We run framing lines for solar modules at our customers' sites and build the equipment for them ourselves.
We need a gantry loading robot, with its framing table and supply cart, to replace two people lifting glass.

1. First format: laminate 1,952 x 988 x 4 mm, frame bars 30 mm high, framed size 1,956 x 992 mm. Payload 50 kg.
2. It takes a laminate off the wheeled cart, turns it end for end when asked, and lays it on the table within 3 mm of the middle.
3. The operator puts in the four bars. The table presses them on; the corner keys need 3,000 N on each short bar.
4. Framed modules leave endways, on to our conveyor at 1,040 mm.
5. At most 60 s of machine time per module.
6. The table must also take modules 1.8 to 2.2 m long after resetting.
7. Room: 8 x 2.5 m with the cart docked, moving parts and turning glass included; ceiling 4.0 m.
8. At most 4 t in all, on a concrete floor that may be drilled. No single piece over 7 m, for the lorry.
9. Supply: 400 V three-phase, 5 kVA, and air at 6 bar. Control cabinet and safety fence are separate orders.
10. If power or air fails, the glass stays held and nothing sinks. Emergency stops within reach on both long sides.
11. Two shifts a day, indoors, among glass dust. Travelling fitters look after it with hand tools; wearing parts must come from catalogues.
12. We need 30 a year. Cost matters, but so does uptime: a middle-priced machine.
13. The maker is a general machine builder with cutting, forming, machining, welding, assembly and paint shops. It buys in castings, forgings, extrusions, mouldings, heat treatment, plating, and drive and air components.

**Design reasoning**

**What has to move, and where**

The cart must stand clear of the table, so the two laminate centres end up 2,485 mm apart. The glass weighs 490 N at most. With carriage, ram and gripper I reckon on 470 kg travelling and about 250 kg rising; both are estimates.

A jointed arm on a pedestal would reach this, but the table with its drives is already 2.1 m wide, and 0.4 m is left for the pedestal. A single overhead beam on central posts puts a post in the path of the finished module. So I use two parallel beams on four posts, in rows 1,600 mm apart. The ram hangs between the beams, and modules leave between the left posts, which stand 1,380 mm apart inside.

**Turning glass in 2.5 m**

The glass is long, so the gripper is a 3,030 mm beam along the bridge, with two suction plates on each half. Turning the whole beam would sweep 3.03 m and break the room limit. The glass alone sweeps its diagonal, √(1,952² + 988²) = 2,188 mm. So the beam stays put. Under its middle hangs a swivel with two yokes and four oval cups. The plates let go and small air lifters draw them up 50 mm; then the cups turn the glass.

Four cups at 270 N hold 1,080 N, 2.2 times the weight. The glass has about 20 kg m² of inertia and turns at 45 degrees/s; reaching that in half a second takes 31 N m. A 63 mm air cylinder pulls 1,680 N on a rack and a pinion of 30 mm radius, which gives 45 N m after a tenth for friction. A servo would add a motor and cables for two positions only. A crossed roller bearing carries the yokes, and two shock absorbers end the turn.

**The bridge**

Each beam is a 200 x 320 x 8 tube, 6,000 mm long. With half the moving mass in mid-span it sags 2,300 x 5,640³ / (48 x 210,000 x 115 x 10⁶) = 0.36 mm. A 200 x 200 x 8 tube would sag 1.1 mm. The posts are 220 x 220 x 6 tube. In a hard stop each takes 750 N and bends less than 0.5 mm at the top. The 4 t limit leaves no room for ballast, so the feet are anchored with resin.

Four M20 studs on each post level the bridge. They are its slimmest part: 137 mm free between nuts, and about 130 MPa of bending and pull together if the carriage runs into its buffers at full speed.

Rails and rack lie on ledges welded to the beams' inner faces. I mill the seats after welding and stress relief, which needs a portal mill, and set the gauge with shims at the two cross ties. The ties sit at the extreme ends, so that the carriage can get over the cart.

**Traverse**

Two size 30 rails carry four blocks. One rack does the driving. A second rack with a cross shaft would remove the skewing moment, but that is only 3,000 N x 0.59 m. On blocks 470 mm apart it puts about 1.9 kN on each, which they carry easily: they are rated at 38.7 kN.

A 1 kW servo with a 10:1 planetary reducer turns a module 2 pinion: 3.2 x 10 x 0.94 / 0.030 = 1,000 N, and 3,000 N at peak. I need about 500 N for 1 m/s². At 900 mm/s the motor runs at 2,865 rpm. The pinion is case-hardened 16MnCr5.

Full speed carries 190 J. Peak braking takes 63 mm and there are 65 mm from switch to buffer. Any delay therefore ends in the two polyurethane buffers, each good for 400 J.

**Lift**

A belt would be faster, but a broken belt drops the ram. A 32 x 10 ball screw with a 1.5 kW servo gives 7.2 x 2π x 0.85 / 0.010 = 3,800 N against 2,500 N. The load puts about 4 N m back on the motor; its brake holds 12.

The screw rides with the ram, 180 mm to one side, through a nut on the carriage's lower plate. The offset costs 450 N m on the ram's guides. The arm that hangs the ram from the screw sees 11,400 N at peak. At its screw holes that is 11,400 x 150 / 10,200 = 170 MPa, so it is S355, 25 mm thick; the welded structure is S235.

**Gripper beam**

This is an aluminium extrusion, open below, with the rails and belt inside. With half the payload on a hanger 1,000 mm out it sags about 0.2 mm. It needs its own die for some 90 m a year. I accept that, because one section gives guide channel, stiffness and clean outside faces. A 750 W servo and a toothed belt move the two hangers in opposite directions.

**Framing table**

Right-hand and left-hand Tr30 x 6 screws, pinned together, close each pair of clamps, so the thrusts cancel in the spindle. Through a 10:1 worm, 2.4 x 10 x 0.8 = 19 N m gives 7.2 kN, or 3,600 N a slide. At 0.36 efficiency the screws hold without power. Cylinders would be cheaper, but could not be reset for length from the controls. The end clamps run on 1,180 mm rails for the range of lengths.

Rests and vacuum holders keep the glass level with the bars' slots at 960 mm. Two belts lie at that height too, then rise 80 mm and carry the module out over the clamps at 1,040. Four air cylinders lift them. At 6 bar a jammed lift would bring the table's panels to yield beside the cylinder shelves, so a regulator under the valve keeps it to 3 bar. That halves the force and still gives 2,120 N, against about 1,130 N for the conveyor's moving parts and a module of 50 kg.

**Making thirty a year**

Patterns and moulds do not pay at this number. Structure is sawn tube and laser-cut plate, welded; blocks are milled from bar. The cart is slotted aluminium profile, with acetal for the guides at the glass's edges and for the dock bumpers. Guides, lead and ball screws, gearboxes, motors, cylinders, valves and chains are bought. The guide blocks have wipers, and grease points face outward or are fed from a manifold, because of the dust.

The robot's cables start at a box on the right front post, climb inside it, run inside the beam and cross to the carriage in an energy chain. A second, hanging chain feeds ram and gripper.

**Building and servicing it**

Table first, then posts, beams and ties; then rails, rack and tray. Carriage and ram go in as one unit, 1.63 m tall. From above, over a tie, that takes 4.2 m of height. Under a 4.0 m ceiling one tie has to come off again, and the unit goes in from that end, about 150 mm above its running height; this is still to be tried. The traverse drive follows, its mesh set by a jack screw. The gripper is built on a bench and bolted under the ram with eight M12 and two pins; its two yokes go on after that. Chains, cables and the cart come last.

**Check against the brief**

- Payload 50 kg: met, 2.2 times at the weaker set of cups.
- Laying within 3 mm: missed at worst. Across the cart the guides leave the laminate 0.5 mm each way and the dock adds 0.5, so the robot has 2 mm for its own error. Whether it keeps within that isn't shown: the play of rack, stems and ram guides and the setting of the swivel's stops have still to be added up. Guides that also let a framed module in would leave 2.5 mm each way and the robot nothing; framed modules therefore stay off the cart. The glass's own tolerance must be checked against the 1 mm of play left across the cart. Lengthwise only the far end has guides, so the operator must push the glass up to them; it then lies 0.5 mm past the pick position. A sensor at the far guides must bar the pick until the glass touches them. How it is to see the glass's edge, and how its lead is to cross the dock, has still to be worked out.
- Turning end for end: met, 180 degrees.
- Pressing force: met, 3,600 N on each short bar against 3,000.
- Exit height: met, 1,040 mm.
- Time: about 40 s by adding up the moves; to be tested.
- Lengths: met at the table. The end seats close to 1,624 mm and open to 2,436, which leaves 118 mm a side for laying in a 2.2 m module. The cart's guides suit the first format only.
- Room: met, 6.96 x 2.19 m (2.41 m when the glass of a 2.2 m module is turned), and 3.61 m high with the ram at its upper buffer.
- Mass: 3,010 kg estimated; it may come out nearer 3.4 t. Met either way.
- Longest piece: met, 6.0 m.
- Supply: to be tested. The motors are rated at 4.9 kW together, which with their losses is over 5 kVA, so they must not all run at full power at once. The control locks the table's two servos while the robot's three run, which leaves 3.4 kW before losses; the test must show that these and the starting peaks stay within 5 kVA.
- Failure of air or power: missed in part. Check valves keep the vacuum and the brake holds the ram; how long the vacuum lasts is to be tested, and each vacuum line needs a reservoir, sized by that test. The conveyor, the table's rests and rollers and the cart's plate stand on air. Closed-centre valves alone would let them sink if the air supply failed while a valve was open, so piloted check valves with hand vents sit under the valves and trap the air. The valves vent in the centre, because a closed centre could hold a check valve open if the power failed on the way down. Drawn-up suction plates would drop 50 mm if their lifters lost air, so the lifters' valve is bistable, with a check valve and then a hand vent ahead of it. The test must also show how long the trapped air lasts, and what a power cut does on the way down.
- Emergency stops: met in front, missed behind. There is one on each front post, but the table's middle is 2.6 m from the nearer one, so the table has a stop of its own at its front as well as behind. The one behind is alone on its side, 3.5 m from the right rear post beside the cart; that post must get a button too.
- Catalogue wearing parts: met for guides, belts, cups, cylinders, racks and the suction plates' foam, which is self-adhesive strip. The swivel's rack is cut from a 24 x 24 catalogue length; one 17 mm wide would spare 7 mm of housing, but would have to be made to drawing. Missed for the two pinions, the swivel's bronze gib, the seats' leaf clips and the acetal rest blocks, cart guides and bumpers, which are made to drawing. The pinions must give way to a catalogue size; its face, hub and key, and its strength at the traverse's 3,000 N, have still to be worked out. Would the buyer take the rest as a spare set with each machine?
- Two shifts in glass dust, and upkeep with hand tools: to be tested. The ball screw, the lead screws and the bridge's rack run uncovered; a trial in dust must settle whether they need covers, and a fitter must change each wearing part once with hand tools.
- Cost: not costed. Bought parts and shop hours must be priced for thirty a year before release.

One more weak spot remains. The pick position lies only 10 mm inside the traverse switch, so the cart cannot stand farther out.

The sensor at the cart's far guides, the right rear post's stop button, the vacuum reservoirs and the catalogue pinions are not in the model that follows. Its release waits for them all, and for the buyer's answer on the spare set.

design.py (build123d, millimetres) builds the pieces and their assembly, and ends with product, the parts list, where each made piece names the folder of its shop programs. Its other words: bodies: what moves as one, the first standing still; joins: how the copies of a body hold; joints: a tree, each at 0 in the pose drawn; stops: copies that meet at the end of a range; loops: pins that close a linkage; couples: gears, screws, belts and cables; cables: drawn only; order: each copy with the way it comes from, and how far; show: about six seconds of the product at work; stands: false if it is held, hung or bolted down; mounted: what a wall, door or bench holds; carries: the load of its use; yearly: how many are made in a year; spec: the ratings, loads, sizes and flows of such a product; drives: what moves each axis; tools: tool points with their payload. Part 1 of 7:

FILE: design.py
"""Gantry loading robot over a module framing table, with its supply cart."""
import math
from collections import defaultdict, namedtuple
from contextlib import contextmanager

from build123d import *


RIGHT, LEFT, BACK, FRONT, UP, DOWN = (1, 0, 0), (-1, 0, 0), (0, 1, 0), (0, -1, 0), (0, 0, 1), (0, 0, -1)
SIDES = (-1, 1)
STANDING = (Align.CENTER, Align.CENTER, Align.MIN)


def row(count, pitch, middle=0):
    return [middle + pitch * (k - (count - 1) / 2) for k in range(count)]


def grid(dx, dy, x=0, y=0):
    return [(x + i * dx / 2, y + j * dy / 2) for i in SIDES for j in SIDES]


def ring(d, angles=(45, 135, 225, 315), x=0):
    return [(x + d / 2 * math.cos(math.radians(a)), d / 2 * math.sin(math.radians(a))) for a in angles]


def level(points, z):
    return [(x, y, z) for x, y in points]


# ---- Standards
G14 = 13.16  # ISO 228 G1/4
PITCH = {5: 0.8, 6: 1, 8: 1.25, 10: 1.5, 12: 1.75, G14: 1.337, 16: 2, 20: 2.5}
CLEAR = {5: 5.5, 6: 6.6, 8: 9, 10: 11, 12: 13.5, 16: 17.5, 20: 22}
CAP_HEAD = {5: (8.5, 4), 6: (10, 5), 8: (13, 6), 10: (16, 8), 12: (18, 10)}  # ISO 4762: head, key
HEXAGON = {8: (13, 5.3, 6.8), 16: (24, 10, 14.8), 20: (30, 12.5, 18)}  # flats, bolt head, nut
SUNK_HEAD = 2.24  # ISO 10642: head over thread
Key = namedtuple("Key", "width height seat keyway")
KEYS = {20: Key(6, 6, 3.5, 12.8), 25: Key(8, 7, 4, 15.8)}  # DIN 6885 A, by the shaft's diameter
SMALL_KEY_L, KEY_L, HUB_KEY_L = 20, 36, 50  # at peak torque, 86 MPa in the traverse's pinion and 36 in the swivel's hub
K6 = 0.01  # a keyed seat over its nominal size, H7/k6
Guide = namedtuple("Guide", "rail_w rail_h waist pitch screw sink height gap width length steel holes deep")
GUIDE_30 = Guide(28, 26, 20.5, 80, 8, 12, 45, 6, 60, 97.4, 70, 40, 10)
GUIDE_25 = Guide(23, 22, 16.6, 60, 6, 9, 40, 5.5, 48, 84, 58, 35, 8)
Servo = namedtuple("Servo", "frame length cap spigot circle screw flange shaft shaft_l sockets")
TRAVERSE_SERVO = Servo(130, 157, 48, 110, 145, 8, 12, 22, 55, ((180, 99, 0), (90, 99, 0)))  # sockets: angle, height, offset
LIFT_SERVO = Servo(130, 215, 30, 110, 145, 8, 12, 22, 55, ((0, 150, 0), (90, 150, 0)))
SMALL_SERVO = Servo(80, 150, 7, 70, 90, 6, 10, 19, 35, ((90, 70, -15), (90, 70, 15)))
TABLE_SERVO = SMALL_SERVO._replace(length=185)
Reducer = namedtuple("Reducer", "frame length spigot circle screw shaft shoulder reach key servo")
TRAVERSE_REDUCER = Reducer(120, 216, 110, 130, 8, 25, 36, 75.5, KEY_L, TRAVERSE_SERVO)
SPAN_REDUCER = Reducer(80, 153, 50, 70, 6, 20, 14, 48.5, SMALL_KEY_L, SMALL_SERVO)
REDUCTION, WORM_RATIO = 10, 10
SOCKET_D, SOCKET_H, PLUG_RISE, PLUG_L = 23, 10, 23, 38  # M23 motor connector
M12_PLUG_L = 42
MODULE, TEETH, PINION_W, PINION_BORE, BACKLASH = 2, 30, 25, 25, 0.12
TOOTH, PINION_R, PINION_L, PINION_HUB_D = math.pi * MODULE, MODULE * TEETH / 2, 40, 45
RACK_BACK, RACK_HOLE_Y = 22, -13  # from the pitch line
WASHER_D, WASHER_T = 34, 7
BUFFER_D, BUFFER_H, BUFFER_STUD = 40, 30, 12
STOP_L, STOP_W, STOP_HOLES = 40, 20, row(2, 22)
SENSOR_L, SENSOR_GAP = 60, 2
BEND, POWER, SIGNAL, AIR, HOSE, STOP_LEAD, SENSE = 30, 10, 7, 10, 6, 5, 4  # cables and hoses: bend radius, diameters
Air = namedtuple("Air", "bore stroke length floor piston rod rods")  # an air cylinder from its base; floor: where its chamber begins
ISO_50, ISO_63 = grid(46.5, 46.5), grid(56.5, 56.5)  # ISO 15552: the M8 in the caps of these bores
GUIDE_ROD_D, GUIDE_ROD_L, BUSH_D, BUSH_L, BUSH_FLANGE_T, BUSH_SCREWS = 20, 470, 32, 80, 8, ring(43)  # ball bushing LMF20L
VALVE_W, VALVE_PITCH, PORT_Z, PORT_L, INLET_Y = 68, 16, 22, 16, 15  # the valve blocks of table and cart

# ---- The work: a module of 1,956 by 992, as laminate and frame bars
LAMINATE_L, LAMINATE_W, LAMINATE_T = 1952, 988, 4
BAR_H, BAR_WALL, BAR_LIP = 30, 2, 1.5
FRAMED_L, FRAMED_W = LAMINATE_L + 2 * BAR_WALL, LAMINATE_W + 2 * BAR_WALL

# ---- Posts and bridge
POST, POST_WALL, POST_X, POST_TOP, SPLICE_Z = 220, 6, 2820, 2120, 1850
ROW_Y = 800  # front and rear row of posts
FOOT_L, FOOT_W, FOOT_T, ANCHORS = 600, 400, 20, grid(500, 300)
GUSSET_H, GUSSET_T, GUSSET_CORNER = 175, 12, 55
FLANGE_L, FLANGE_W, FLANGE_T, STUD_X = 360, 310, 12, 155
STUDS = grid(2 * STUD_X, 256)
BRIDGE, BEAM_W, BEAM_H, BEAM_WALL, BEAM_TOP, BEAM_CAP_T = 6000, 200, 320, 8, 2625, 4
BEAM_LOW, BEAM_Z, INNER_Y = BEAM_TOP - BEAM_H, BEAM_TOP - BEAM_H / 2, ROW_Y - BEAM_W / 2
TIE_X, TIE_Z, TIE_TUBE = 2945, 2480, (80, 140, 6)  # at the bridge's ends, to let the carriage over the cart
TIE_PAD_T, TIE_FLANGE_T, TIE_SHIM_T, TIE_PLATE, TIE_BOLTS = 20, 12, 2, (100, 240), grid(52, 190)
TIE_L = 2 * (INNER_Y - TIE_PAD_T - TIE_SHIM_T - TIE_FLANGE_T)
HOME = -235  # the carriage over the table's middle
TRAVERSE, LIFT, SWIVEL = (-1360, 2560), (-45, 465), 180  # buffer to buffer; 3,790 and 500 between the switches
OVERRUN = 65  # from a traverse switch to its buffers, which take what speed the drive has left by then
TRACK_X = HOME + sum(TRAVERSE) / 2
LEDGE_L, LEDGE_W, LEDGE_T, LEDGE_TOP, LEDGE_RIBS = 2305, 110, 20, 2595, row(9, 460)
LEDGE_STOCK, LEDGE_RIM, SHOULDER_H, PAD_STOCK = 5, 8, 3, 3  # milled off after welding; the rim stays for the weld, the shoulder as a datum
RAIL_L, RAIL_Y = 4600, 660  # from the left end of the chain's tray to over the cart
RACK_LENGTHS, RACK_TEETH, RACK_H, RACK_Y = 8, 80, 24, -592  # stock lengths
RACK_L = RACK_LENGTHS * RACK_TEETH * TOOTH
RACK_X, RACK_HOLES = HOME - 224.5 * TOOTH, row(4 * RACK_LENGTHS, RACK_TEETH * TOOTH / 4, RACK_L / 2)
RACK_SCREWS = [RACK_X + x for x in RACK_HOLES]
SENSOR_X, SENSOR_Y = 40, 603
DOG_L, DOG_HOLES = 120, row(2, 80)  # a dog keeps its switch tripped through the overrun and the buffers' stroke
DOG_X = [HOME + end + s * (SENSOR_X + DOG_L / 2 - OVERRUN) for s, end in zip(SIDES, TRAVERSE)]
END_BUFFER_H, END_BUFFER_STUD = 70, 18  # two take the 190 J of full speed
END_STOP_T, END_BUFFER = 20, (190, -45)  # the buffer from the beam's face and the ledge's underside
TRAY_X, TRAY_L, TRAY_W, TRAY_H, TRAY_T = -1900, 1850, 180, 37, 2  # in two lengths that suit the brake
BEARER_L, BEARER_W, BEARER_H, BEARER_Y, TRAY_HOLE = 3600, 15, 20, 75, 6.2
TRAY_Z, TRAY_SCREWS = BEAM_TOP + BEARER_H, row(3, 800, 900) + row(3, 800, 900 + TRAY_L)
PORT_D, SMALL_PORT_D, TRAY_PORT_X, POST_PORT_Z, BOX_Z = 100, 50, 1550, 2040, 1300  # cable ways
BOX, BOX_SCREWS, TERMINALS_Z, EARTH_Y = (190, 260, 100), grid(170, 280), 60, -210
CABLE_SLOT, SLOT_X, GLAND = (116, 36), 148, 16  # a motor's plug passes the lined slot
BUTTON_D, BUTTON_L = 22, 30  # an emergency stop in the outer face of each front post, level with the box

# ---- Energy chains
SAG, LINK_RANGE = 1.2, (-4, 40)
Chain = namedtuple("Chain", "name pitch width lanes straight links ends sag")  # sag: the pins that settle by themselves, and their bend
X_CHAIN = Chain("bridge chain", 88, 106, 8, 17, 30, ("frame", "carriage"), {24: 3 * SAG, **dict.fromkeys(range(25, 31), -SAG), 31: 3 * SAG})
Z_CHAIN = Chain("ram chain", 44, 84, 6, 6, 12, ("carriage", "ram"), {6: 0, 7: 0})
LINK_H, LINK_TURN, LINK_SEAT, LINK_EAR, LANE = 28, 30, 14.2, 8, 11
CHAIN_X, CHAIN_Z = 280, TRAY_Z + TRAY_T + LINK_SEAT
CHAIN_TOP = CHAIN_Z + X_CHAIN.pitch / math.tan(math.radians(LINK_TURN / 2))
CHAIN_END_X = CHAIN_X - HOME - X_CHAIN.pitch * (X_CHAIN.straight - 0.5 - sum(math.cos(math.radians(slope)) for slope in row(7, SAG)))

# ---- Ram, from the carriage's middle
RAM_W, RAM_D, RAM_WALL, RAM_LOW, RAM_TOP, RAM_CAP_T = 220, 120, 6, 1528, 2896, 12
RAM_FLANGE, RAM_FLANGE_T = (340, 160), 15
RAM_SCREWS, RAM_DOWELS, PIN_SHANK = grid(256, 56) + grid(308, 56), [(-141, 0), (141, 0)], 8
PAD_W, PAD_T, LIFT_RAIL_L, LIFT_RAIL_X = 35, 15, 1080, 80
LIFT_RAIL_Y, LIFT_BLOCK_Z = -RAM_D / 2 - PAD_T, (2345, 2615)
STAND_H, ARM_Z, ARM_T, HEAD = 40, 2960, 25, 120  # the arm bears 170 MPa at the lift's peak force
STAND_SCREWS, HOUSING_SCREWS, GEARBOX_SCREWS = grid(60, 60), grid(64, 64), grid(96, 96)
SCREW_X, SCREW_D, SCREW_LEAD, SCREW_LOW, JOURNAL = 180, 32, 10, 1613, 25
HOUSING_Z, HOUSING_H, GEARBOX_H, GEARBOX_NECK = ARM_Z + ARM_T, 45, 90, 120
THRUST_D, THRUST_W, THRUST_SHOULDER = 52, 15, 44  # bearings 7205
NUT_SCREWS = ring(65, (45, 90, 135, 225, 270, 315))
LIFT_SENSORS = ((28, 2666), (-28, 2295))  # x, z of the upper and the lower limit
LIFT_DOGS = ((28, 2196), (-28, 2345))
NUT_SEAT_D, NUT_WAY_D = 84, 90  # the ball nut's spot face, and the hole that it comes through on its screw
LUG_X, LUG_W, LUG_H, LUG_OUT, LUG_HOLES = 62, 72, (80, 30), 65, grid(44, 50)  # the lift's upper and lower stop
TERMINAL_X, TERMINAL_Z, TERMINAL_SCREWS, TERMINAL_PORTS = 20, 1620, grid(148, 80), row(8, 17)
CLAMP_AT, CLAMP_HOLES = ((-62, 1850), (-62, 2100), (0, 2800)), row(2, 64)

# ---- Carriage
CARRIAGE_L, DECK_TOP, DECK_T, DECK_GAP = 580, 2716, 12, 230
SEAT_DEPTH, SADDLE_T, SADDLE_Y = 1, 15, (450, 695)
SADDLE_Z = LEDGE_TOP + GUIDE_30.height - SEAT_DEPTH
SADDLE_TOP, BLOCK_X = SADDLE_Z + SADDLE_T, 235
WEB_X, WEB_T, WEB_Y = 247, 8, 620
BUFFER_RIB_Y, BUFFER_RIB_H = INNER_Y - END_BUFFER[0], 150  # in line with the end buffers
LOWER_Z, LOWER_T, LOWER_W, SKIRT_H, SKIRT_T, SKIRT_Y = 2205, 15, 490, 60, 6, 230
LOWER_TOP = LOWER_Z + LOWER_T
LIFT_BUFFERS = ((44, 104), (80, 104))
LUG_Z = (LOWER_TOP + BUFFER_H - LIFT[0] + LUG_H[0] / 2, LOWER_Z - BUFFER_H - LIFT[1] - LUG_H[1] / 2)
GUIDE_Z, GUIDE_H, GUIDE_T = 2250, 430, 15
SADDLE_FIXTURE, GUIDE_FIXTURE = {s: grid(430, 110, y=-s * 115) for s in SIDES}, grid(380, 160, y=130)  # holes that hold the plates for milling
LOWER_FIXTURE = grid(430, 380)
GUIDE_Y = LIFT_RAIL_Y - GUIDE_25.height + SEAT_DEPTH
DRIVE_Y, DRIVE_PLATE, DRIVE_SCREWS = RACK_Y + PINION_R, (220, 146, 20), grid(180, 100)
DRIVE_Z = SADDLE_TOP + DRIVE_PLATE[2]
DRIVE_WASHER_T = 2  # ISO 7089 M10, over the plate's oversize holes
DUCT_X, DUCT_Y, DUCT, SHELF_T = -223, -ROW_Y - LANE, (40, 80), 5
DUCT_FOOT_T, DUCT_SCREWS = 6, [(0, -58), (0, 58)]
DUCT_H = round(CHAIN_TOP - LINK_SEAT - SHELF_T - DECK_TOP - DUCT_FOOT_T, 1)
Z_CHAIN_X, Z_CHAIN_Z = -180, 2654
Z_CHAIN_Y = [GUIDE_Y + LINK_SEAT + k * Z_CHAIN.pitch / math.tan(math.radians(LINK_TURN / 2)) for k in (0, 1)]
BRACKET_Z, BRACKET_T, BRACKET_HOLES = Z_CHAIN_Z - 5.5 * Z_CHAIN.pitch, 3, (0, 30)
MODULE_Z, MODULE_SCREWS, MODULE_SOCKETS = 2480, [(0, -78), (0, 78)], [(x, y) for x in row(2, 28) for y in row(3, 44)]
MANIFOLD_AT, MANIFOLD_SCREWS, MANIFOLD_PORTS = (170, 2430), [(-36, 0), (36, 0)], row(4, 14)
BRUSH_X = MANIFOLD_AT[0] + MANIFOLD_PORTS[-1]

# ---- Gripper
GRIP_L, GRIP_W, GRIP_H, GRIP_ROOF, GRIP_CHANNEL, GRIP_CAP_T = 3000, 160, 110, 10, 100, 15
GRIP_TOP = RAM_LOW - RAM_FLANGE_T
ROOF_Z, GRIP_CAP_SCREWS = GRIP_TOP - GRIP_ROOF, grid(130, 53, y=-31.5)
GRIP_CLAMPS, GRIP_CLAMP_Z = (-1300, -850, -400, 400), -49  # cable clamps on its back
SHORT_RAIL_L, ARM_X, HANGER_X = 400, 1022, 1000
SHORT_TRAVEL, SPAN_RAIL_X = (SHORT_RAIL_L - GUIDE_25.length) / 2, 900
SPAN = [SPAN_RAIL_X - ARM_X + s * SHORT_TRAVEL for s in SIDES]
RAIL_STOPS = row(2, SHORT_RAIL_L + STOP_W)
PULLEY_X, PULLEY_R, BELT_T, BELT_W, BELT_Z = 1450, 36.4, 3.6, 15, 1468  # HTD 5M, 48 teeth
PULLEY_PITCH_R = PULLEY_R + BELT_T / 2
IDLER_SCREWS, IDLER_PLATE_T = grid(64, 80), 12
SLIDER, SLIDER_Z, SLIDER_SCREWS = (96, 96, 65), 1400, grid(52, 64)
BELT_CLAMP, BELT_CLAMP_HOLES, BELT_DOG_SCREWS = (42, 34, 8), grid(25, 22), [(34, 30), (34, 48)]
BELT_CLAMP_AT = (-(SLIDER[0] + BELT_CLAMP[0]) / 2, PULLEY_R, BELT_Z + BELT_W / 2 - SLIDER_Z)
CROSS_W, CROSS_H, CROSS_L, CROSS_WALL = 100, 90, 500, 8
STEM_Y, STEM_X, STEM_PLATE_T = 300, row(2, 148), 12
STEM_PLATE_Z = SLIDER_Z - CROSS_H - STEM_PLATE_T
STEM_PLATE_SCREWS = grid(56, 40, ARM_X - HANGER_X, -100)
TOOL_Z, SUCTION, SUCTION_T, SEAL_T = 948, (180, 110), 20, 15
STEM_L, STEM_PORT, FLOAT = 385, 22, 50
LIFTER_D, LIFTER_H, LIFTER_BORE, LIFTER_PISTON, LIFTER_PORT = 28, 88, 20, (20, 32), (-26, 0, 12)
NUT_PLATE_SCREWS = [(-65, 0), (65, 0)]  # hold the swivel in the beam when the gripper is off the ram
NUT_PLATE_T, KING_D, KING_SPIGOT, KING_FLANGE_D, KING_FLANGE_T = 15, 44, 36, 122, 20
SWIVEL_Z, SWIVEL_BOX = 1263, (340, 146, 42)
SWIVEL_TOP = SWIVEL_Z + SWIVEL_BOX[2]
KING_SCREWS = ring(100, (0, 45, 135, 180))
SLEW_D, SLEW_BORE, SLEW_W, SLEW_PILOT = 120, 55, 15, 3  # crossed roller bearing
SLEW_Z = SWIVEL_Z + SLEW_PILOT - SLEW_W
SLEW_OUTER, SLEW_INNER = ring(105, row(8, 45)), ring(65, row(8, 45))
SWIVEL_PINION_Z, SWIVEL_RACK_TEETH, SWIVEL_RACK_H = 1257, 58, RACK_H
GIB_BACK, GIB_FOOT, GIB_W, GIB_PLAY, GIB_SCREWS = 5, 3, 22, 0.1, row(3, 110)  # a bronze gib behind and under the rack
GIB_Y, GIB_H = -PINION_R - RACK_BACK - GIB_PLAY - GIB_BACK, SWIVEL_RACK_H + GIB_FOOT
SWIVEL_RACK_X, DRIVER_X, DRIVER_L, DRIVER_SCREWS = -18.5 * TOOTH, 143, 122, (185, 210)
ROD_Y, ROD_Z, CYLINDER_X, CYLINDER_PLATE_T = -40, 1321, 380, 15
CYLINDER_SCREWS, CYLINDER_L, CYLINDER_PORTS = ISO_63, 171, (20, 151)
STAY_X, STAY_Y, STAY_SCREWS, STAY_END = 70, 20, (85, 120, 155), row(2, 22)
ABSORBER_X, ABSORBER_Z, ABSORBER_Y, LEVER_W, LEVER_T = 155, 1206, -63, 30, 20
ABSORBER_SCREWS = row(2, 16)
HUB_D, HUB_H, HUB_Z, HUB_SEAT = 165, 70, 1123, 56
LEVER_SCREWS, YOKE_SCREWS = ring(110), (-65, -35, 35, 65)
YOKE_L, YOKE_H, YOKE_BAR, YOKE_T, YOKE_PORT = 480, 104, 35, 25, 40
YOKE_LEGS, YOKE_FOOT, SPREADER_Z = row(2, YOKE_L - YOKE_BAR), HUB_Z - YOKE_H, HUB_Z - YOKE_BAR / 2
YOKE_Y, SPREADER_W, SPREADER_PORT, SPREADER_SCREWS = 370, 60, 200, row(2, 32)  # two yokes, one behind the other, straddle the conveyor
CUP_Y, CUP_BAR_T, CUP_BAR_SCREWS = 330, 15, row(2, 18)  # each leg ends in a sprung cup
CUP_L, CUP_H, CUP_FLOAT = 180, 25, 25

# ---- Framing table, from its middle
TABLE_L, APRON_L, TABLE_TOP, TUBE, TOP_TUBE, TUBE_WALL, TUBE_CAP_T = 3360, 2170, 572, 120, 160, 4, 3
TABLE_Y, APRON_Y = 350, 850
SILL_Z, TOP_Z = 122, TABLE_TOP - TOP_TUBE / 2
LEG_Z, LEG_H = SILL_Z + TUBE / 2, 230
END_X, CORNER_X, MIDDLE_X = (TABLE_L - TUBE) / 2, (APRON_L - TUBE) / 2, 305
PANEL_T, PANEL_PORT_Z, FOOT_PAD_T, DRIVE_PAD_T, SPACER_T = 6, 272, 20, 15, 25
END_SCREW_Z, SIDE_SCREW_Z, LEAD_HOLE = 542, 497, 38
LEAD_D, LEAD, LEAD_CORE, LEAD_JOURNAL, LEAD_NUT_D = 30, 6, 23, 20, 42  # ISO 2904 Tr30 x 6; the nut's bore of 24 passes the journals
STEADY_X = MIDDLE_X - TUBE / 2  # a bearing on each middle cross beam steadies the end clamps' long spindle
END_FACE, SIDE_FACE = TABLE_L / 2, APRON_Y + TUBE / 2 + PANEL_T
WORM_W, WORM_OFFSET, WORM_FACE, WORM_SCREWS, PILLOW_SCREWS = 112, 75, 88, grid(84, 110), [(-45, 0), (45, 0)]
SIDE_SLIDE_Y, END_SLIDE_X, SLIDE_T = 640, 1445, 15  # the end slide's nut stands under its cheeks
END_PLATE, END_PLATE_W = (640, 1590), 790
SIDE_BLOCKS, END_BLOCKS = row(2, 160, SIDE_SLIDE_Y), (850, 1025, 1350, 1540)
END_RAIL_L, END_RAIL_X = 1180, 1070  # the end clamps close on modules from 1,624 to 2,436 long
SLIDE_Z = TABLE_TOP + PAD_T + GUIDE_25.height
SLIDE_TOP, SEAT_Z, SHELF_PLATE_T = SLIDE_Z + SLIDE_T, 922, 20
NUT_BRACKET_T, NUT_BRACKET_AT, NUT_BRACKET_HOLES, LEAD_NUT_SCREWS = 80, -40, grid(52, 52), ring(56)
NIPPLE_AT, NIPPLE_Z = -2, TABLE_TOP + 26
SEAT_H, SEAT_WALL, SEAT_HOLES, SEAT_X, SIDE_SEAT = 66, 20, row(2, 50), 1160, 426
SEAT_Y = 448  # the end seats press in line with the corner keys
CLIP_T, CLIP_W, CLIP_BACK, CLIP_REACH, CLIP_TIP, CLIP_LEAD, CLIP_BEND, CLIP_PRESS = 0.3, 74, 14, 24, 8, 30, 1.5, 0.5
SEAT_STEP = SEAT_H + CLIP_PRESS - BAR_H
CHEEK_X, CHEEK_Y, CHEEK_HOLES = 1400, 300, row(2, 100)
GLASS_Z = SEAT_Z + SEAT_STEP + BAR_LIP  # the laminate's underside, level with the bars' slots
STIFFENER_X, STIFFENER_HOLES = 1135, row(4, 250)
FENCE_Y, FENCE_T, FENCE_HOLES, FENCE_RIBS, RIB_HOLES = 520, 20, row(4, 240), row(3, 430), (60, 120)
FENCE_END, FENCE_TOP, PRESS_BAR_L, PRESS_BAR_H, PRESS_BAR_SCREWS = 470, 945, 2 * SIDE_SEAT - 88, 20, row(4, 230)
EYE, EYE_Z, EYE_SCREWS = (64, 30, 28), 895, (-12, -32)  # a sensor at each end of a fence sees the long bar
EYE_INSET = SEAT_WALL + 5  # from the fence's middle to the sensor's beam, which rises under the bar
JUNCTION, JUNCTION_AT, JUNCTION_SCREWS, JUNCTION_GLAND = (114, 104, 45), (413, 838), [(-48, 0), (48, 0)], 30
FENCE_LEAD_AT = (650, 100)  # its lead goes down through the slide
REST = Air(63, 75, 196, 45, 31, 16, [(0, y) for y in row(2, 38)])
REST_X, REST_Y, REST_W, REST_PLATE_Z, REST_PORTS, REST_SCREWS = 685, 330, 75, 852, row(2, 44), [(x, 0) for x in row(2, 36)]
REST_BRACKET_T, REST_BRACKET_W, REST_WEB_X = 6, 70, 41
REST_BLOCK_H = GLASS_Z - REST.stroke - REST_PLATE_Z - REST_BRACKET_T
REST_SINK_D, REST_FLOOR, REST_WASHER_T = 25, 12, 2  # ISO 7093 washers spread the screws' load on the acetal
HOLDER = Air(20, 40, 77, 16, 12, 10, [(x, 0) for x in row(3, 27)])
HOLDER_X, HOLDER_Z, HOLDER_BODY, HOLDER_H, HOLDER_SCREWS, HOLDER_PORT_Z = 846, 737, (83, 36), 93, grid(70, 22), 10
HOLDER_CUP_L, HOLDER_CUP_H = 110, GLASS_Z - REST.stroke - HOLDER.stroke - HOLDER_Z - HOLDER_H
POP_UP = Air(50, 50, 162, 40, 32, 12, [(x, 0) for x in row(2, 32)])
ROLLER_X, ROLLER_Y, ROLLER_Z, ROLLER_D, ROLLER_W, ROLLER_NECK = 1245, 380, 960, 60, 30, 2
CARRIER_Z, CARRIER_H, CARRIER_T, POP_UP_PORTS = SEAT_Z + 3, 47, 20, ((-44, -12, -8), (-44, 12, 71))
PUSHER = Air(40, 25, 55, 10, 10, 16, [(0, 0)])  # presses the end of a long bar
PUSHER_AT, PUSHER_SCREWS, PUSHER_ROD, PUSHER_PORT = (1126, 592, 962), grid(40, 40), 62, (40, 0, 7)
PUSHER_BLOCK, PUSHER_BLOCK_X, PUSHER_BLOCK_SCREWS = (80, 20, 68), 1140, (1126, 1164)
SLIDE_VALVES_X, SLIDE_WAYS, HOIST_VALVE_X, HOIST_WAYS = 1260, 8, 85, 4
FEED_X, FEED_Z, FEED_Y, FEED_R, FEED_RAIL_T = 542, 993, 138, 45, 15  # the conveyor as raised
FEED_SCREWS, FEED_END, FEED_HOLES = grid(64, 26), 610, row(2, 22)
DRUM_AT, DRUM_W, DRUM_HUB_D = 5, 64, 30
SPINDLE_D, SPINDLE_L = 20, 2 * (FEED_Y + FEED_RAIL_T + DRUM_AT + DRUM_W) - 1
BED_T, BED_TOP, NIP_T, NIP_H, NIP_GAP = 10, FEED_R - 0.2, 20, 75, 5  # slider bed and nip guards
NIP_X, BED_SCREWS = FEED_X - FEED_R - NIP_GAP - NIP_T / 2, row(2, 36, DRUM_AT + DRUM_W / 2)
HOIST = Air(50, 80, 279, 38, 30, 20, [(0, 0)])  # raises the conveyor; a second pair stands behind the table
HOIST_X, HOIST_Y, HOIST_Z, HOIST_CAP, HOIST_SHELF_T = 170, 1005, 196, 64, 15
HOIST_CAP_H, HOIST_BARREL_D, HOIST_SOCKET = 34, 55, 10  # the barrel is screwed so far into each cap
HOIST_SOCKETS = [(0, 0, HOIST_CAP_H - HOIST_SOCKET), (0, 0, HOIST.length - HOIST_CAP_H)]
HOIST_PORTS = [(s * 18, -HOIST_CAP / 2 - PORT_L, z) for s, z in zip(SIDES, row(2, HOIST.length - HOIST_CAP_H, HOIST.length / 2))]
CROSS_PIECE_Z, CROSS_PIECE_T, CROSS_PIECE_SCREWS = 557, 15, (934, 956)
CRADLE_T, CRADLE_Z, CRADLE_H, CRADLE_SCREWS = 20, 335, 70, grid(60, 36, 150, 370)  # arms and columns under the conveyor
COLUMN_X, COLUMN_ROD_Y, COLUMN_EAR = HOIST_X + CRADLE_T, 250, (900, 930)
STOP_POST, STOP_POST_WALL, STOP_POST_X, TABLE_EARTH = 60, 5, -420, (118, -60)  # behind the table; a second stop post stands in front, half a turn on
STATION, STATION_Z, STATION_SCREWS = (44, 100, 45), 860, [(0, -76), (0, 76)]  # the table's emergency stops
FOOT_LUG, FOOT_LUG_T = 85, 6  # the table is anchored, to keep its place under the bridge

# ---- Cart
CART_X, CART_L, CART_W, CART_H, PROFILE, CASTOR_H = 1722, 1570, 1120, 1000, 40, 128
CART_RAILS = (178, 650, 975)
EDGE_GAP, EDGE_PLAY = (CART_W - LAMINATE_W) / 2 - PROFILE, 0.5  # from the laminate to the cart's frame, and to its guides
CART_GUIDE, CART_GUIDE_HOLES, CART_GUIDE_X = (EDGE_GAP - EDGE_PLAY, 85, 25), (12, 65), 3180
PICK_X = CART_X + CART_L - PROFILE - EDGE_GAP - LAMINATE_L / 2
PICK_REACH = 800  # the suction plates from the laminate's middle
CART_BEARERS, TIMBER_X, TIMBER_L, TIMBER_Y = (2600, CART_GUIDE_X), 2096, 1130, 420
STAND_X, STAND_LEGS, STAND_Y, STAND_PROFILE, STAND_TOP = 2247, row(2, 484), STEM_Y, 50, 648
STAND_PLATE_T, PICK_Z, PICK_T = 12, 900, 10
PLATE_LIFT = Air(50, 150, 200, 26, 14, 16, [(x, 0) for x in row(3, 48)])
PLATE_LIFT_BODY, PLATE_LIFT_SCREWS, PICK_SCREWS, CART_VALVE_Y = (122, 70), grid(70, 50), grid(48, 36), 150
PICK_PADS, PICK_PAD_H = [(x, y) for x in row(4, 225) for y in row(2, 2 * CUP_Y)], 14
DOCK_X, DOCK_Y, DOCK_PLAY, DOCK_SENSOR_X = 2645, ROW_Y - FOOT_W / 2, 0.5, -25
DOCK_STOP, DOCK_STOP_X, DOCK_STOP_Y = (20, 50, 190), 2870, 632
BUMPER_T, BUMPER_W, BUMPER_LEAD, BUMPER_HORN = DOCK_Y - CART_W / 2 - DOCK_PLAY, 25, 20, (40, 90)  # its nose slopes at 20 degrees to the travel
NOSE_R, NOTCH_DEPTH, NOTCH_SLOPE = 4, 6, 30  # the plunger's nose and the notch that it drops into
BUMPER_X, BUMPER_HOLES, GRIP_X, GRIP_HOLES = 2380, row(3, 165, 2715), 2630, row(2, 80)


# ======== Features
Feature = namedtuple("Feature", "kind size at way depth more")
FEATURES = []  # the machined features of the piece that is being built


def on(x=0, y=0, z=0, up=UP, along=None):
    """A place: the piece's z points along up, and its x along along."""
    return Plane((x, y, z), x_dir=along or (BACK if up[0] else RIGHT), z_dir=up).location


def block(x, y, z, mode=Mode.ADD):
    with Locations((sum(x) / 2, sum(y) / 2, sum(z) / 2)):
        Box(*(abs(b - a) for a, b in (x, y, z)), mode=mode)


def boss(d, points, way, length, mode=Mode.ADD):
    with Locations(*[on(*p, way) for p in points]):
        Cylinder(d / 2, length, align=STANDING, mode=mode)


def drill(d, points, way, depth, kind="drill", lead_in=0, **more):
    boss(d, points, way, depth, Mode.SUBTRACT)
    if lead_in:
        with Locations(*[on(*p, way) for p in points]):
            Cone(d / 2 + lead_in, d / 2, lead_in, align=STANDING, mode=Mode.SUBTRACT)
    FEATURES.extend(Feature(kind, d, p, way, depth, dict(more, lead_in=lead_in)) for p in points)


def tap(m, points, way, depth, pitch=None):
    drill(m, points, way, depth, "tap", pitch=pitch or PITCH[m])


def countersink(m, points, way, depth):
    drill(CLEAR[m], points, way, depth, lead_in=(SUNK_HEAD * m - CLEAR[m]) / 2)


def bore(d, points, way, depth, lead_in=0):
    drill(d, points, way, depth, "bore", lead_in)


def groove(x, y, z, way):
    """A milled slot or step that runs out at both ends."""
    block(x, y, z, Mode.SUBTRACT)
    FEATURES.append(Feature("groove", (x, y, z), None, way, None, {}))


def keyway_section(d):
    with BuildSketch() as section, Locations((KEYS[d].keyway / 2, 0)):
        RectangleRounded(KEYS[d].keyway, KEYS[d].width, 0.5)  # round corners, for the quench
    return section.sketch


def keyway(d, length):
    extrude(keyway_section(d), length, mode=Mode.SUBTRACT)


def about(middle, width):
    return middle - width / 2, middle + width / 2


def outline(*points):
    """A polygon of a sketch, whichever way round its corners are given."""
    area = sum(a[0] * b[1] - a[1] * b[0] for a, b in zip(points, points[1:] + points[:1]))
    Polygon(*(points if area > 0 else points[::-1]), align=None)


def tube_section(w, h, wall, plane=Plane.XY):
    with BuildSketch(plane) as section:
        RectangleRounded(w, h, 2 * wall)
        RectangleRounded(w - 2 * wall, h - 2 * wall, wall, mode=Mode.SUBTRACT)
    return section.sketch


def half_section(*points):
    """The half section (radius, z) of a round piece."""
    with BuildSketch(Plane.XZ) as section:
        outline(*points)
    return section.sketch


def slotted_section(size, plane=Plane.XY):
    """Aluminium building profile with four slots of 8 and a core hole for M8."""
    half = size / 2
    with BuildSketch(plane) as section:
        Rectangle(size, size)
        chamfer(section.vertices(), 1.5)
        with PolarLocations(0, 4):
            Polygon((half, -4), (half, 4), (half - 4, 4), (half - 4, 10), (half - 6, 10), (half - 11, 5), (half - 11, -5), (half - 6, -10), (half - 4, -10), (half - 4, -4), align=None, mode=Mode.SUBTRACT)
        Circle(3.4, mode=Mode.SUBTRACT)
    return section.sketch


def rail_holes(guide, length, middle=0):
    return row(int((length - 20) // guide.pitch) + 1, guide.pitch, middle)


def ears(chain):
    return row(2, chain.width + 2 * LINK_EAR)


# ======== Posts and bridge
def make_foot():
    with BuildPart() as foot:
        with BuildSketch():
            RectangleRounded(FOOT_L, FOOT_W, 10)
            Circle(30, mode=Mode.SUBTRACT)  # vent and grout hole
            with Locations(*ANCHORS):
                Circle(12, mode=Mode.SUBTRACT)
        extrude(amount=FOOT_T)
    return foot.part


def gusset(length):
    with BuildPart() as plate:
        with BuildSketch():
            outline((10, 0), (length, 0), (length, GUSSET_H - GUSSET_CORNER), (length - GUSSET_CORNER, GUSSET_H), (0, GUSSET_H), (0, 10))
        extrude(amount=GUSSET_T)
    return plate.part


def make_long_gusset():
    return gusset((FOOT_L - POST) / 2)


def make_short_gusset():
    return gusset((FOOT_W - POST) / 2)


def post(length):
    with BuildPart() as tube:
        extrude(tube_section(POST, POST, POST_WALL), length)
    return tube.part


def make_post():
    return post(POST_TOP - FLANGE_T - FOOT_T)


def make_button_post():
    with BuildPart() as tube:
        add(make_post())
        tap(BUTTON_D, [(0, -POST / 2, BOX_Z - FOOT_T)], BACK, POST_WALL, pitch=1)
    return tube.part


def make_lower_post():
    return post(SPLICE_Z - FLANGE_T - FOOT_T)


def make_upper_post():
    return post(POST_TOP - SPLICE_Z - 2 * FLANGE_T)


def make_lower_cable_post():
    z = BOX_Z - FOOT_T
    with BuildPart() as tube:
        add(make_lower_post())
        drill(PORT_D, [(0, POST / 2, z)], FRONT, POST_WALL)
        tap(BUTTON_D, [(0, -POST / 2, z)], BACK, POST_WALL, pitch=1)
        tap(6, [(u, POST / 2, z + v) for u, v in BOX_SCREWS + [(0, EARTH_Y)]], FRONT, POST_WALL)
    return tube.part


def make_upper_cable_post():
    with BuildPart() as tube:
        add(make_upper_post())
        drill(PORT_D, [(-POST / 2, 0, POST_PORT_Z - SPLICE_Z - FLANGE_T)], RIGHT, POST_WALL)
    return tube.part


def make_post_flange():
    with BuildPart() as flange:
        with BuildSketch():
            RectangleRounded(FLANGE_L, FLANGE_W, 10)
            RectangleRounded(130, 130, 20, mode=Mode.SUBTRACT)
            with Locations(*STUDS):
                Circle(CLEAR[20] / 2, mode=Mode.SUBTRACT)
            with GridLocations(2 * SLOT_X, 1, 2, 1):  # cable slots between the studs
                SlotOverall(*CABLE_SLOT, rotation=90, mode=Mode.SUBTRACT)
        extrude(amount=FLANGE_T)
    return flange.part


def make_rear_beam():
    with BuildPart() as beam:
        extrude(tube_section(BEAM_W, BEAM_H, BEAM_WALL, Plane.YZ), BRIDGE / 2 - BEAM_CAP_T, both=True)
        drill(10, [(-POST_X, 0, -BEAM_H / 2)], UP, BEAM_WALL)  # vent
    return beam.part


def make_front_beam():
    with BuildPart() as beam:
        add(make_rear_beam())
        tap(GLAND, [(-POST_X, 0, -BEAM_H / 2)], UP, BEAM_WALL, pitch=1.5)  # for a stop button's lead
        drill(PORT_D, [(TRAY_PORT_X, 0, BEAM_H / 2)], DOWN, BEAM_WALL)
        drill(PORT_D, [(POST_X - SLOT_X, 0, -BEAM_H / 2)], UP, BEAM_WALL)
    return beam.part


def cap(w, h, t):
    with BuildPart() as plate:
        with BuildSketch():
            RectangleRounded(w, h, 2 * t)
        extrude(amount=t)
    return plate.part


def make_beam_cap():
    return cap(BEAM_W - BEAM_WALL, BEAM_H - BEAM_WALL, BEAM_CAP_T)


def make_cross_tie():
    with BuildPart() as tie:
        extrude(tube_section(*TIE_TUBE, Plane.XZ), TIE_L / 2, both=True)
        drill(10, [(0, 0, -TIE_TUBE[1] / 2)], UP, TIE_TUBE[2])  # vent
    return tie.part


def tie_plate(t):
    with BuildPart() as plate:
        with BuildSketch():
            RectangleRounded(*TIE_PLATE, 10)
            with Locations(*TIE_BOLTS):
                Circle(CLEAR[16] / 2, mode=Mode.SUBTRACT)
        extrude(amount=t)
    return plate.part


def make_tie_flange():
    return tie_plate(TIE_FLANGE_T)


def make_tie_shim():
    """Its thickness is chosen at erection, to bring the two rails parallel."""
    return tie_plate(TIE_SHIM_T)


def make_tie_pad():
    with BuildPart() as pad:
        with BuildSketch():
            RectangleRounded(*TIE_PLATE, 10)
        extrude(amount=TIE_PAD_T)
        tap(16, level(TIE_BOLTS, TIE_PAD_T), DOWN, TIE_PAD_T)
    return pad.part


# Beams, carriage, ram and table frame are stress relieved after welding; then their seats are milled in one setting and tapped.
def ledge(side, end, m, fittings, fittings_y):
    """Seats for the rail and for the rack or the switch dogs, with a datum land between them; y = 0 lies on the beam's inner face."""
    def out(*ys):
        return tuple(side * (y - INNER_Y) for y in ys)

    def along(xs, y):
        return [(x - TRACK_X, *out(y), 0) for x in xs if end * (x - TRACK_X) > 0]

    length, edge, land = (0, end * LEDGE_L), INNER_Y - LEDGE_W, (RACK_BACK - RACK_Y, RAIL_Y - GUIDE_30.rail_w / 2)
    with BuildPart() as bar:  # two bars to a beam, end to end
        block(length, out(INNER_Y, edge), (-LEDGE_T, LEDGE_STOCK))
        groove(length, out(land[0] - 1, land[1] + 1), (SHOULDER_H, LEDGE_STOCK), DOWN)
        groove(length, out(land[1], INNER_Y - LEDGE_RIM), (0, LEDGE_STOCK), DOWN)
        groove(length, out(edge - 1, land[0]), (0, LEDGE_STOCK), DOWN)
        tap(8, along(rail_holes(GUIDE_30, RAIL_L, TRACK_X), RAIL_Y), DOWN, LEDGE_T)
        tap(m, along(fittings, fittings_y), DOWN, LEDGE_T)
    return bar.part


def make_front_ledge(end=-1):
    return ledge(-1, end, 6, RACK_SCREWS, -RACK_Y - RACK_HOLE_Y)


def make_front_ledge_extension():
    return make_front_ledge(1)


def make_rear_ledge(end=-1):
    return ledge(1, end, 5, [x + u for x in DOG_X for u in DOG_HOLES], SENSOR_Y)


def make_rear_ledge_extension():
    return make_rear_ledge(1)


def make_ledge_rib():
    with BuildPart() as rib:
        with BuildSketch():
            outline((10, 0), (80, 0), (80, -15), (15, -200), (0, -200), (0, -10))
        extrude(amount=GUSSET_T)
    return rib.part


def make_end_stop():
    with BuildPart() as stop:
        with BuildSketch():
            outline((10, 0), (230, 0), (230, -85), (40, -200), (0, -200), (0, -10))
        extrude(amount=END_STOP_T)
        tap(12, [(*END_BUFFER, END_STOP_T)], DOWN, END_STOP_T)
    return stop.part


def rack(teeth, height, holes):
    """Module 2, 20 degrees; the pitch line is the x axis, and both ends lie in a gap."""
    slope, tip, root = math.tan(math.radians(20)), MODULE, -1.25 * MODULE
    flanks = [(k * TOOTH + TOOTH / 2 + s * (TOOTH / 4 - y * slope), y) for k in range(teeth) for s, y in ((-1, root), (-1, tip), (1, tip), (1, root))]
    with BuildPart() as bar:
        with BuildSketch():
            outline((0, -RACK_BACK), (0, root), *flanks, (teeth * TOOTH, root), (teeth * TOOTH, -RACK_BACK))
        extrude(amount=height)
        drill(CLEAR[6], [(x, RACK_HOLE_Y, height) for x in holes], DOWN, height)
    return bar.part


def make_rack():
    return rack(RACK_LENGTHS * RACK_TEETH, RACK_H, RACK_HOLES)  # its lengths, butted with a gauge rack, are drawn as one


def make_stop_block(length=STOP_L, holes=STOP_HOLES):
    with BuildPart() as stop:
        Box(length, STOP_W, STOP_W, align=STANDING)
        countersink(5, [(x, 0, STOP_W) for x in holes], DOWN, STOP_W)
    return stop.part


def make_switch_dog():
    return make_stop_block(DOG_L, DOG_HOLES)


def make_tray_bearer():
    with BuildPart() as bar:
        block((0, BEARER_L), about(0, BEARER_W), (0, BEARER_H))
        tap(5, [(x, 0, BEARER_H) for x in TRAY_SCREWS], DOWN, 10)
    return bar.part


def make_left_tray():
    with BuildPart() as tray:
        with BuildSketch(Plane.YZ):
            with Locations((0, TRAY_H)):
                RectangleRounded(TRAY_W, 2 * TRAY_H, 2 * TRAY_T)
                RectangleRounded(TRAY_W - 2 * TRAY_T, 2 * (TRAY_H - TRAY_T), TRAY_T, mode=Mode.SUBTRACT)
                Rectangle(TRAY_W, TRAY_H, align=(Align.CENTER, Align.MIN), mode=Mode.SUBTRACT)
        extrude(amount=TRAY_L)
        drill(TRAY_HOLE, [(x, s * BEARER_Y, 0) for x in TRAY_SCREWS if x < TRAY_L for s in SIDES], UP, TRAY_T)
    return tray.part


def make_right_tray():
    start = TRAY_X + TRAY_L
    with BuildPart() as tray:
        add(make_left_tray())
        drill(CLEAR[6], [(CHAIN_X - X_CHAIN.pitch / 2 - start, y, 0) for y in ears(X_CHAIN)], UP, TRAY_T)
        drill(PORT_D + 10, [(TRAY_PORT_X - start, 0, 0)], UP, TRAY_T)
    return tray.part


# ======== Carriage
def saddle(side):
    """Lies on two blocks; y = 0 is over the rail."""
    with BuildPart() as plate:
        with BuildSketch():
            with Locations((0, side * (sum(SADDLE_Y) / 2 - RAIL_Y))):
                RectangleRounded(CARRIAGE_L, SADDLE_Y[1] - SADDLE_Y[0], 3)
        extrude(amount=SADDLE_T)
        groove(about(0, CARRIAGE_L), about(0, GUIDE_30.width + 2), (0, SEAT_DEPTH), UP)
        drill(CLEAR[8], level([p for s in SIDES for p in grid(GUIDE_30.holes, GUIDE_30.holes, s * BLOCK_X)], SADDLE_T), DOWN, SADDLE_T)
        drill(CLEAR[6], level(SADDLE_FIXTURE[side], SADDLE_T), DOWN, SADDLE_T)
    return plate.part


def make_front_saddle():
    y = DRIVE_Y + RAIL_Y
    with BuildPart() as plate:
        add(saddle(-1))
        boss(80, [(0, y, 0)], UP, SADDLE_T, Mode.SUBTRACT)  # the pinion goes through
        tap(10, [(u, y + v, SADDLE_T) for u, v in DRIVE_SCREWS], DOWN, SADDLE_T)
        tap(G14, [(BRUSH_X, RACK_Y + RAIL_Y, SADDLE_T)], DOWN, SADDLE_T)
    return plate.part


def make_rear_saddle():
    with BuildPart() as plate:
        add(saddle(1))
        tap(12, [(s * SENSOR_X, SENSOR_Y - RAIL_Y, SADDLE_T) for s in SIDES], DOWN, SADDLE_T, pitch=1)
    return plate.part


def make_carriage_web():
    top = DECK_TOP - DECK_T
    half = [(SKIRT_Y, LOWER_TOP), (SKIRT_Y, LOWER_TOP + SKIRT_H), (550, 2500), (550, 2575), (SADDLE_Y[0] - 8, 2600), (SADDLE_Y[0] - 8, SADDLE_TOP), (WEB_Y, SADDLE_TOP), (WEB_Y, top)]
    with BuildPart() as web:
        with BuildSketch():
            outline(*[(y, z - top) for y, z in half], *[(-y, z - top) for y, z in half[::-1]])
            with Locations((10, -255)):
                RectangleRounded(190, 330, 40, mode=Mode.SUBTRACT)
            with Locations((-275, -185), (275, -185)):
                RectangleRounded(200, 220, 60, mode=Mode.SUBTRACT)
        extrude(amount=WEB_T)
    return web.part


def make_buffer_rib():
    """Backs both webs where the end buffers strike, and leads the blow into the saddle."""
    with BuildPart() as rib:
        with BuildSketch():
            Rectangle(2 * WEB_X, BUFFER_RIB_H, align=(Align.CENTER, Align.MAX))
            RectangleRounded(DRIVE_PLATE[0], 100, 20, mode=Mode.SUBTRACT)  # under the drive's screws
            with Locations((0, MODULE_Z + MODULE_SCREWS[1][1] - SADDLE_Z)):  # a driver's way to the input module
                Circle(10, mode=Mode.SUBTRACT)
        extrude(amount=GUSSET_T)
    return rib.part


def make_left_deck():
    out, inner, reach = -CARRIAGE_L / 2, -DECK_GAP / 2, DUCT_Y - 76
    with BuildPart() as deck:
        with BuildSketch():
            outline((out, WEB_Y), (out, reach), (-170, reach), (inner, -WEB_Y), (inner, -130), (-241, -130), (-241, 160), (inner, 160), (inner, WEB_Y))
            with Locations((DUCT_X + 5, DUCT_Y)):
                RectangleRounded(DUCT[0] + 6, DUCT[1], 6, mode=Mode.SUBTRACT)
            with Locations(*grid(GUIDE_30.holes, GUIDE_30.holes, -BLOCK_X, -RAIL_Y)):  # for the block's screws and their driver
                Circle(11, mode=Mode.SUBTRACT)
        extrude(amount=DECK_T)
        tap(8, [(DUCT_X + u, DUCT_Y + v, DECK_T) for u, v in DUCT_SCREWS], DOWN, DECK_T)
    return deck.part


def make_right_deck():
    with BuildPart() as deck:
        with BuildSketch():
            with Locations(((CARRIAGE_L + DECK_GAP) / 4 - SCREW_X, 0)):
                RectangleRounded((CARRIAGE_L - DECK_GAP) / 2, 2 * WEB_Y, 3)
            Circle(NUT_WAY_D / 2, mode=Mode.SUBTRACT)
        extrude(amount=DECK_T)
    return deck.part

def make_guide_plate():
    def face(points):
        return [(x, z - GUIDE_Z, GUIDE_T) for x, z in points]

    with BuildPart() as plate:
        with BuildSketch():
            outline((-WEB_X, 0), (WEB_X, 0), (WEB_X, GUIDE_H), (-115, GUIDE_H), (-138, GUIDE_H - 23), (-WEB_X, GUIDE_H - 23))
        extrude(amount=GUIDE_T)
        for s in SIDES:
            groove(about(s * LIFT_RAIL_X, GUIDE_25.width + 2), (0, GUIDE_H), (0, SEAT_DEPTH), UP)
        drill(CLEAR[6], face(p for s in SIDES for z in LIFT_BLOCK_Z for p in grid(GUIDE_25.holes, GUIDE_25.holes, s * LIFT_RAIL_X, z)), DOWN, GUIDE_T)
        drill(CLEAR[6], face((Z_CHAIN_X + u, Z_CHAIN_Z - Z_CHAIN.pitch / 2) for u in ears(Z_CHAIN)), DOWN, GUIDE_T)
        drill(CLEAR[6], level(GUIDE_FIXTURE, GUIDE_T), DOWN, GUIDE_T)
        tap(12, face(LIFT_SENSORS), DOWN, GUIDE_T, pitch=1)
        tap(5, face([(u, MODULE_Z + v) for u, v in MODULE_SCREWS] + [(MANIFOLD_AT[0] + u, MANIFOLD_AT[1] + v) for u, v in MANIFOLD_SCREWS]), DOWN, GUIDE_T)
    return plate.part


def make_lower_plate():
    with BuildPart() as plate:
        with BuildSketch():
            RectangleRounded(CARRIAGE_L, LOWER_W, 3)
            with Locations((0, -22)):  # the ram and its blocks
                RectangleRounded(240, 200, 10, mode=Mode.SUBTRACT)
            with Locations((-75, 100)):  # the gripper's cables
                RectangleRounded(130, 130, 10, mode=Mode.SUBTRACT)
            with Locations((SCREW_X, 0)):
                Circle(SCREW_D / 2 + 4, mode=Mode.SUBTRACT)
        extrude(amount=LOWER_T)
        bore(NUT_SEAT_D, [(SCREW_X, 0, LOWER_T)], DOWN, SEAT_DEPTH)
        tap(8, [(SCREW_X + x, y, 0) for x, y in NUT_SCREWS], UP, LOWER_T)
        tap(8, level(LIFT_BUFFERS, 0), UP, LOWER_T)
        drill(CLEAR[6], level(LOWER_FIXTURE, 0), UP, LOWER_T)
    return plate.part


def make_skirt():
    with BuildPart() as skirt:
        Box(CARRIAGE_L, SKIRT_T, SKIRT_H, align=STANDING)
    return skirt.part


def make_jack_block():
    with BuildPart() as jack:
        Box(60, 20, 25, align=STANDING)
        tap(8, [(0, 10, 13)], FRONT, 20)
    return jack.part


def make_drive_plate():
    t, screws = DRIVE_PLATE[2], ring(TRAVERSE_REDUCER.circle)
    with BuildPart() as plate:
        with BuildSketch():
            RectangleRounded(*DRIVE_PLATE[:2], 6)
        extrude(amount=t)
        drill(13, level(DRIVE_SCREWS, t), DOWN, t)  # oversize, to set the mesh
        drill(CLEAR[8], level(screws, t), DOWN, t)
        bore(TRAVERSE_REDUCER.spigot, [(0, 0, t)], DOWN, 6, lead_in=0.5)
        bore(70, [(0, 0, t - 6)], DOWN, t - 6)
        bore(15, level(screws, 0), UP, 9)
    return plate.part


PINION_HUB = [(PINION_HUB_D / 2 - 1, 0), (PINION_HUB_D / 2, 1), (PINION_HUB_D / 2, PINION_L - PINION_W - 1), (PINION_HUB_D / 2 + 1, PINION_L - PINION_W)]


def make_pinion():
    angle = math.radians(20)
    base, tip, root = PINION_R * math.cos(angle), PINION_R + MODULE, PINION_R - 1.25 * MODULE

    def flank(r, tooth, side):
        roll = math.acos(min(1, base / r))
        a = 2 * math.pi * tooth / TEETH + side * ((TOOTH / 2 - BACKLASH) / (2 * PINION_R) + math.tan(angle) - angle - math.tan(roll) + roll)
        return r * math.cos(a), r * math.sin(a)

    with BuildPart() as pinion:
        with BuildSketch(Plane.XY.offset(PINION_L - PINION_W)):
            with BuildLine():
                for k in range(TEETH):
                    ThreePointArc(*[flank(r, k, -1) for r in (base, PINION_R, tip)])
                    Line(flank(tip, k, -1), flank(tip, k, 1))
                    ThreePointArc(*[flank(r, k, 1) for r in (tip, PINION_R, base)])
                    Polyline(flank(base, k, 1), flank(root, k, 1), flank(root, k + 1, -1), flank(base, k + 1, -1))
            make_face()
        extrude(amount=PINION_W)
        revolve(solid_round(PINION_HUB))
        r = PINION_BORE / 2
        revolve(half_section((0, 0), (r + 0.6, 0), (r, 0.6), (r, PINION_L - 0.6), (r + 0.6, PINION_L), (0, PINION_L)), mode=Mode.SUBTRACT)
        keyway(PINION_BORE, PINION_L)
    return pinion.part


END_WASHER = [(WASHER_D / 2, 0), (WASHER_D / 2, WASHER_T - 1), (WASHER_D / 2 - 1, WASHER_T)]


def solid_round(profile):
    return half_section((0, profile[0][1]), *profile, (0, profile[-1][1]))


def make_end_washer():
    with BuildPart() as washer:
        revolve(solid_round(END_WASHER))
        countersink(8, [(0, 0, WASHER_T)], DOWN, WASHER_T)
    return washer.part


def make_duct_foot():
    with BuildPart() as foot:
        with BuildSketch():
            RectangleRounded(DUCT[0] + 20, 144, 6)
            RectangleRounded(DUCT[0] - 4, DUCT[1] - 4, 3, mode=Mode.SUBTRACT)
            with Locations(*DUCT_SCREWS):
                Circle(CLEAR[8] / 2, mode=Mode.SUBTRACT)
        extrude(amount=DUCT_FOOT_T)
    return foot.part


def make_chain_post():
    with BuildPart() as duct:
        extrude(tube_section(*DUCT, 2), DUCT_H)
    return duct.part


def make_chain_shelf():
    with BuildPart() as shelf:
        with BuildSketch():
            with Locations((-44, LANE)):
                RectangleRounded(140, 146, 6)
            RectangleRounded(DUCT[0] - 4, DUCT[1] - 4, 3, mode=Mode.SUBTRACT)
            with Locations(*[(CHAIN_END_X - DUCT_X, LANE + y) for y in ears(X_CHAIN)]):
                Circle(CLEAR[6] / 2, mode=Mode.SUBTRACT)
        extrude(amount=SHELF_T)
    return shelf.part


# ======== Ram
def make_ram():
    def rear(points):
        return [(x, RAM_D / 2, z - RAM_LOW) for x, z in points]

    with BuildPart() as ram:
        extrude(tube_section(RAM_W, RAM_D, RAM_WALL), RAM_TOP - RAM_LOW)
        tap(5, rear([(TERMINAL_X + u, TERMINAL_Z + v) for u, v in TERMINAL_SCREWS] + [(x + u, z) for x, z in CLAMP_AT for u in CLAMP_HOLES]), FRONT, RAM_WALL)
        tap(5, [(x + u, -RAM_D / 2, z - RAM_LOW) for x, z in LIFT_DOGS for u in STOP_HOLES], BACK, RAM_WALL)
        tap(6, [(-RAM_W / 2, y, BRACKET_Z - RAM_LOW) for y in BRACKET_HOLES], RIGHT, RAM_WALL)
    return ram.part


def make_ram_pad():
    with BuildPart() as pad:
        Box(LIFT_RAIL_L, PAD_W, PAD_T + PAD_STOCK, align=STANDING)
        groove(about(0, LIFT_RAIL_L), (-GUIDE_25.rail_w / 2, PAD_W / 2 + 1), (PAD_T, PAD_T + PAD_STOCK), DOWN)  # the rail's seat and datum shoulder
        tap(6, [(x, 0, PAD_T) for x in rail_holes(GUIDE_25, LIFT_RAIL_L)], DOWN, PAD_T)
    return pad.part


def make_ram_flange():
    with BuildPart() as flange:
        with BuildSketch():
            RectangleRounded(*RAM_FLANGE, 8)
            RectangleRounded(170, 70, 20, mode=Mode.SUBTRACT)
        extrude(amount=RAM_FLANGE_T)
        drill(CLEAR[12], level(RAM_SCREWS, RAM_FLANGE_T), DOWN, RAM_FLANGE_T)
        drill(10, level(RAM_DOWELS, RAM_FLANGE_T), DOWN, RAM_FLANGE_T, "ream")
    return flange.part


def make_ram_cap():
    with BuildPart() as plate:
        with BuildSketch():
            RectangleRounded(RAM_W, RAM_D, 2 * RAM_WALL)
            Circle(20, mode=Mode.SUBTRACT)
        extrude(amount=RAM_CAP_T)
    return plate.part


def make_head_stand():
    with BuildPart() as stand:  # behind the traverse motor
        extrude(tube_section(100, 100, RAM_WALL), STAND_H)
    return stand.part


def make_stand_cap():
    with BuildPart() as plate:
        with BuildSketch():
            RectangleRounded(HEAD, HEAD, 8)
        extrude(amount=RAM_CAP_T)
        tap(10, level(STAND_SCREWS, RAM_CAP_T), DOWN, RAM_CAP_T)
    return plate.part


def make_head_arm():
    """Hangs the ram from the screw's bearings, and shuts them in from below."""
    with BuildPart() as arm:
        with BuildSketch():
            with Locations((-SCREW_X / 2, 0)):
                RectangleRounded(SCREW_X + HEAD, HEAD, 8)
            Circle(THRUST_SHOULDER / 2, mode=Mode.SUBTRACT)
        extrude(amount=ARM_T)
        drill(CLEAR[10], [(x - SCREW_X, y, ARM_T) for x, y in STAND_SCREWS], DOWN, ARM_T)
        drill(CLEAR[8], level(HOUSING_SCREWS, ARM_T), DOWN, ARM_T)
    return arm.part


def make_bearing_housing():
    with BuildPart() as housing:
        Box(HEAD, HEAD, HOUSING_H, align=STANDING)
        bore(THRUST_D, [(0, 0, 0)], UP, 2 * THRUST_W, lead_in=0.8)
        bore(THRUST_SHOULDER, [(0, 0, 2 * THRUST_W)], UP, HOUSING_H - 2 * THRUST_W)
        tap(8, level(HOUSING_SCREWS, 0), UP, 18)
        tap(8, level(GEARBOX_SCREWS, HOUSING_H), DOWN, 23)
    return housing.part


def make_lug_pad():
    with BuildPart() as pad:
        Box(LUG_W, LUG_H[0], PAD_T, align=STANDING)
        tap(10, level(LUG_HOLES, PAD_T), DOWN, PAD_T)
    return pad.part


def make_upper_lug():
    with BuildPart() as lug:
        Box(LUG_W, LUG_H[0], LUG_OUT - PAD_T, align=STANDING)
        drill(CLEAR[10], level(LUG_HOLES, 0), UP, LUG_OUT - PAD_T)
    return lug.part


def make_lower_lug():
    with BuildPart() as lug:
        Box(LUG_W, LUG_H[1], LUG_OUT, align=STANDING)
    return lug.part


BRACKET_LEGS, BRACKET_W = (128, 92), 40
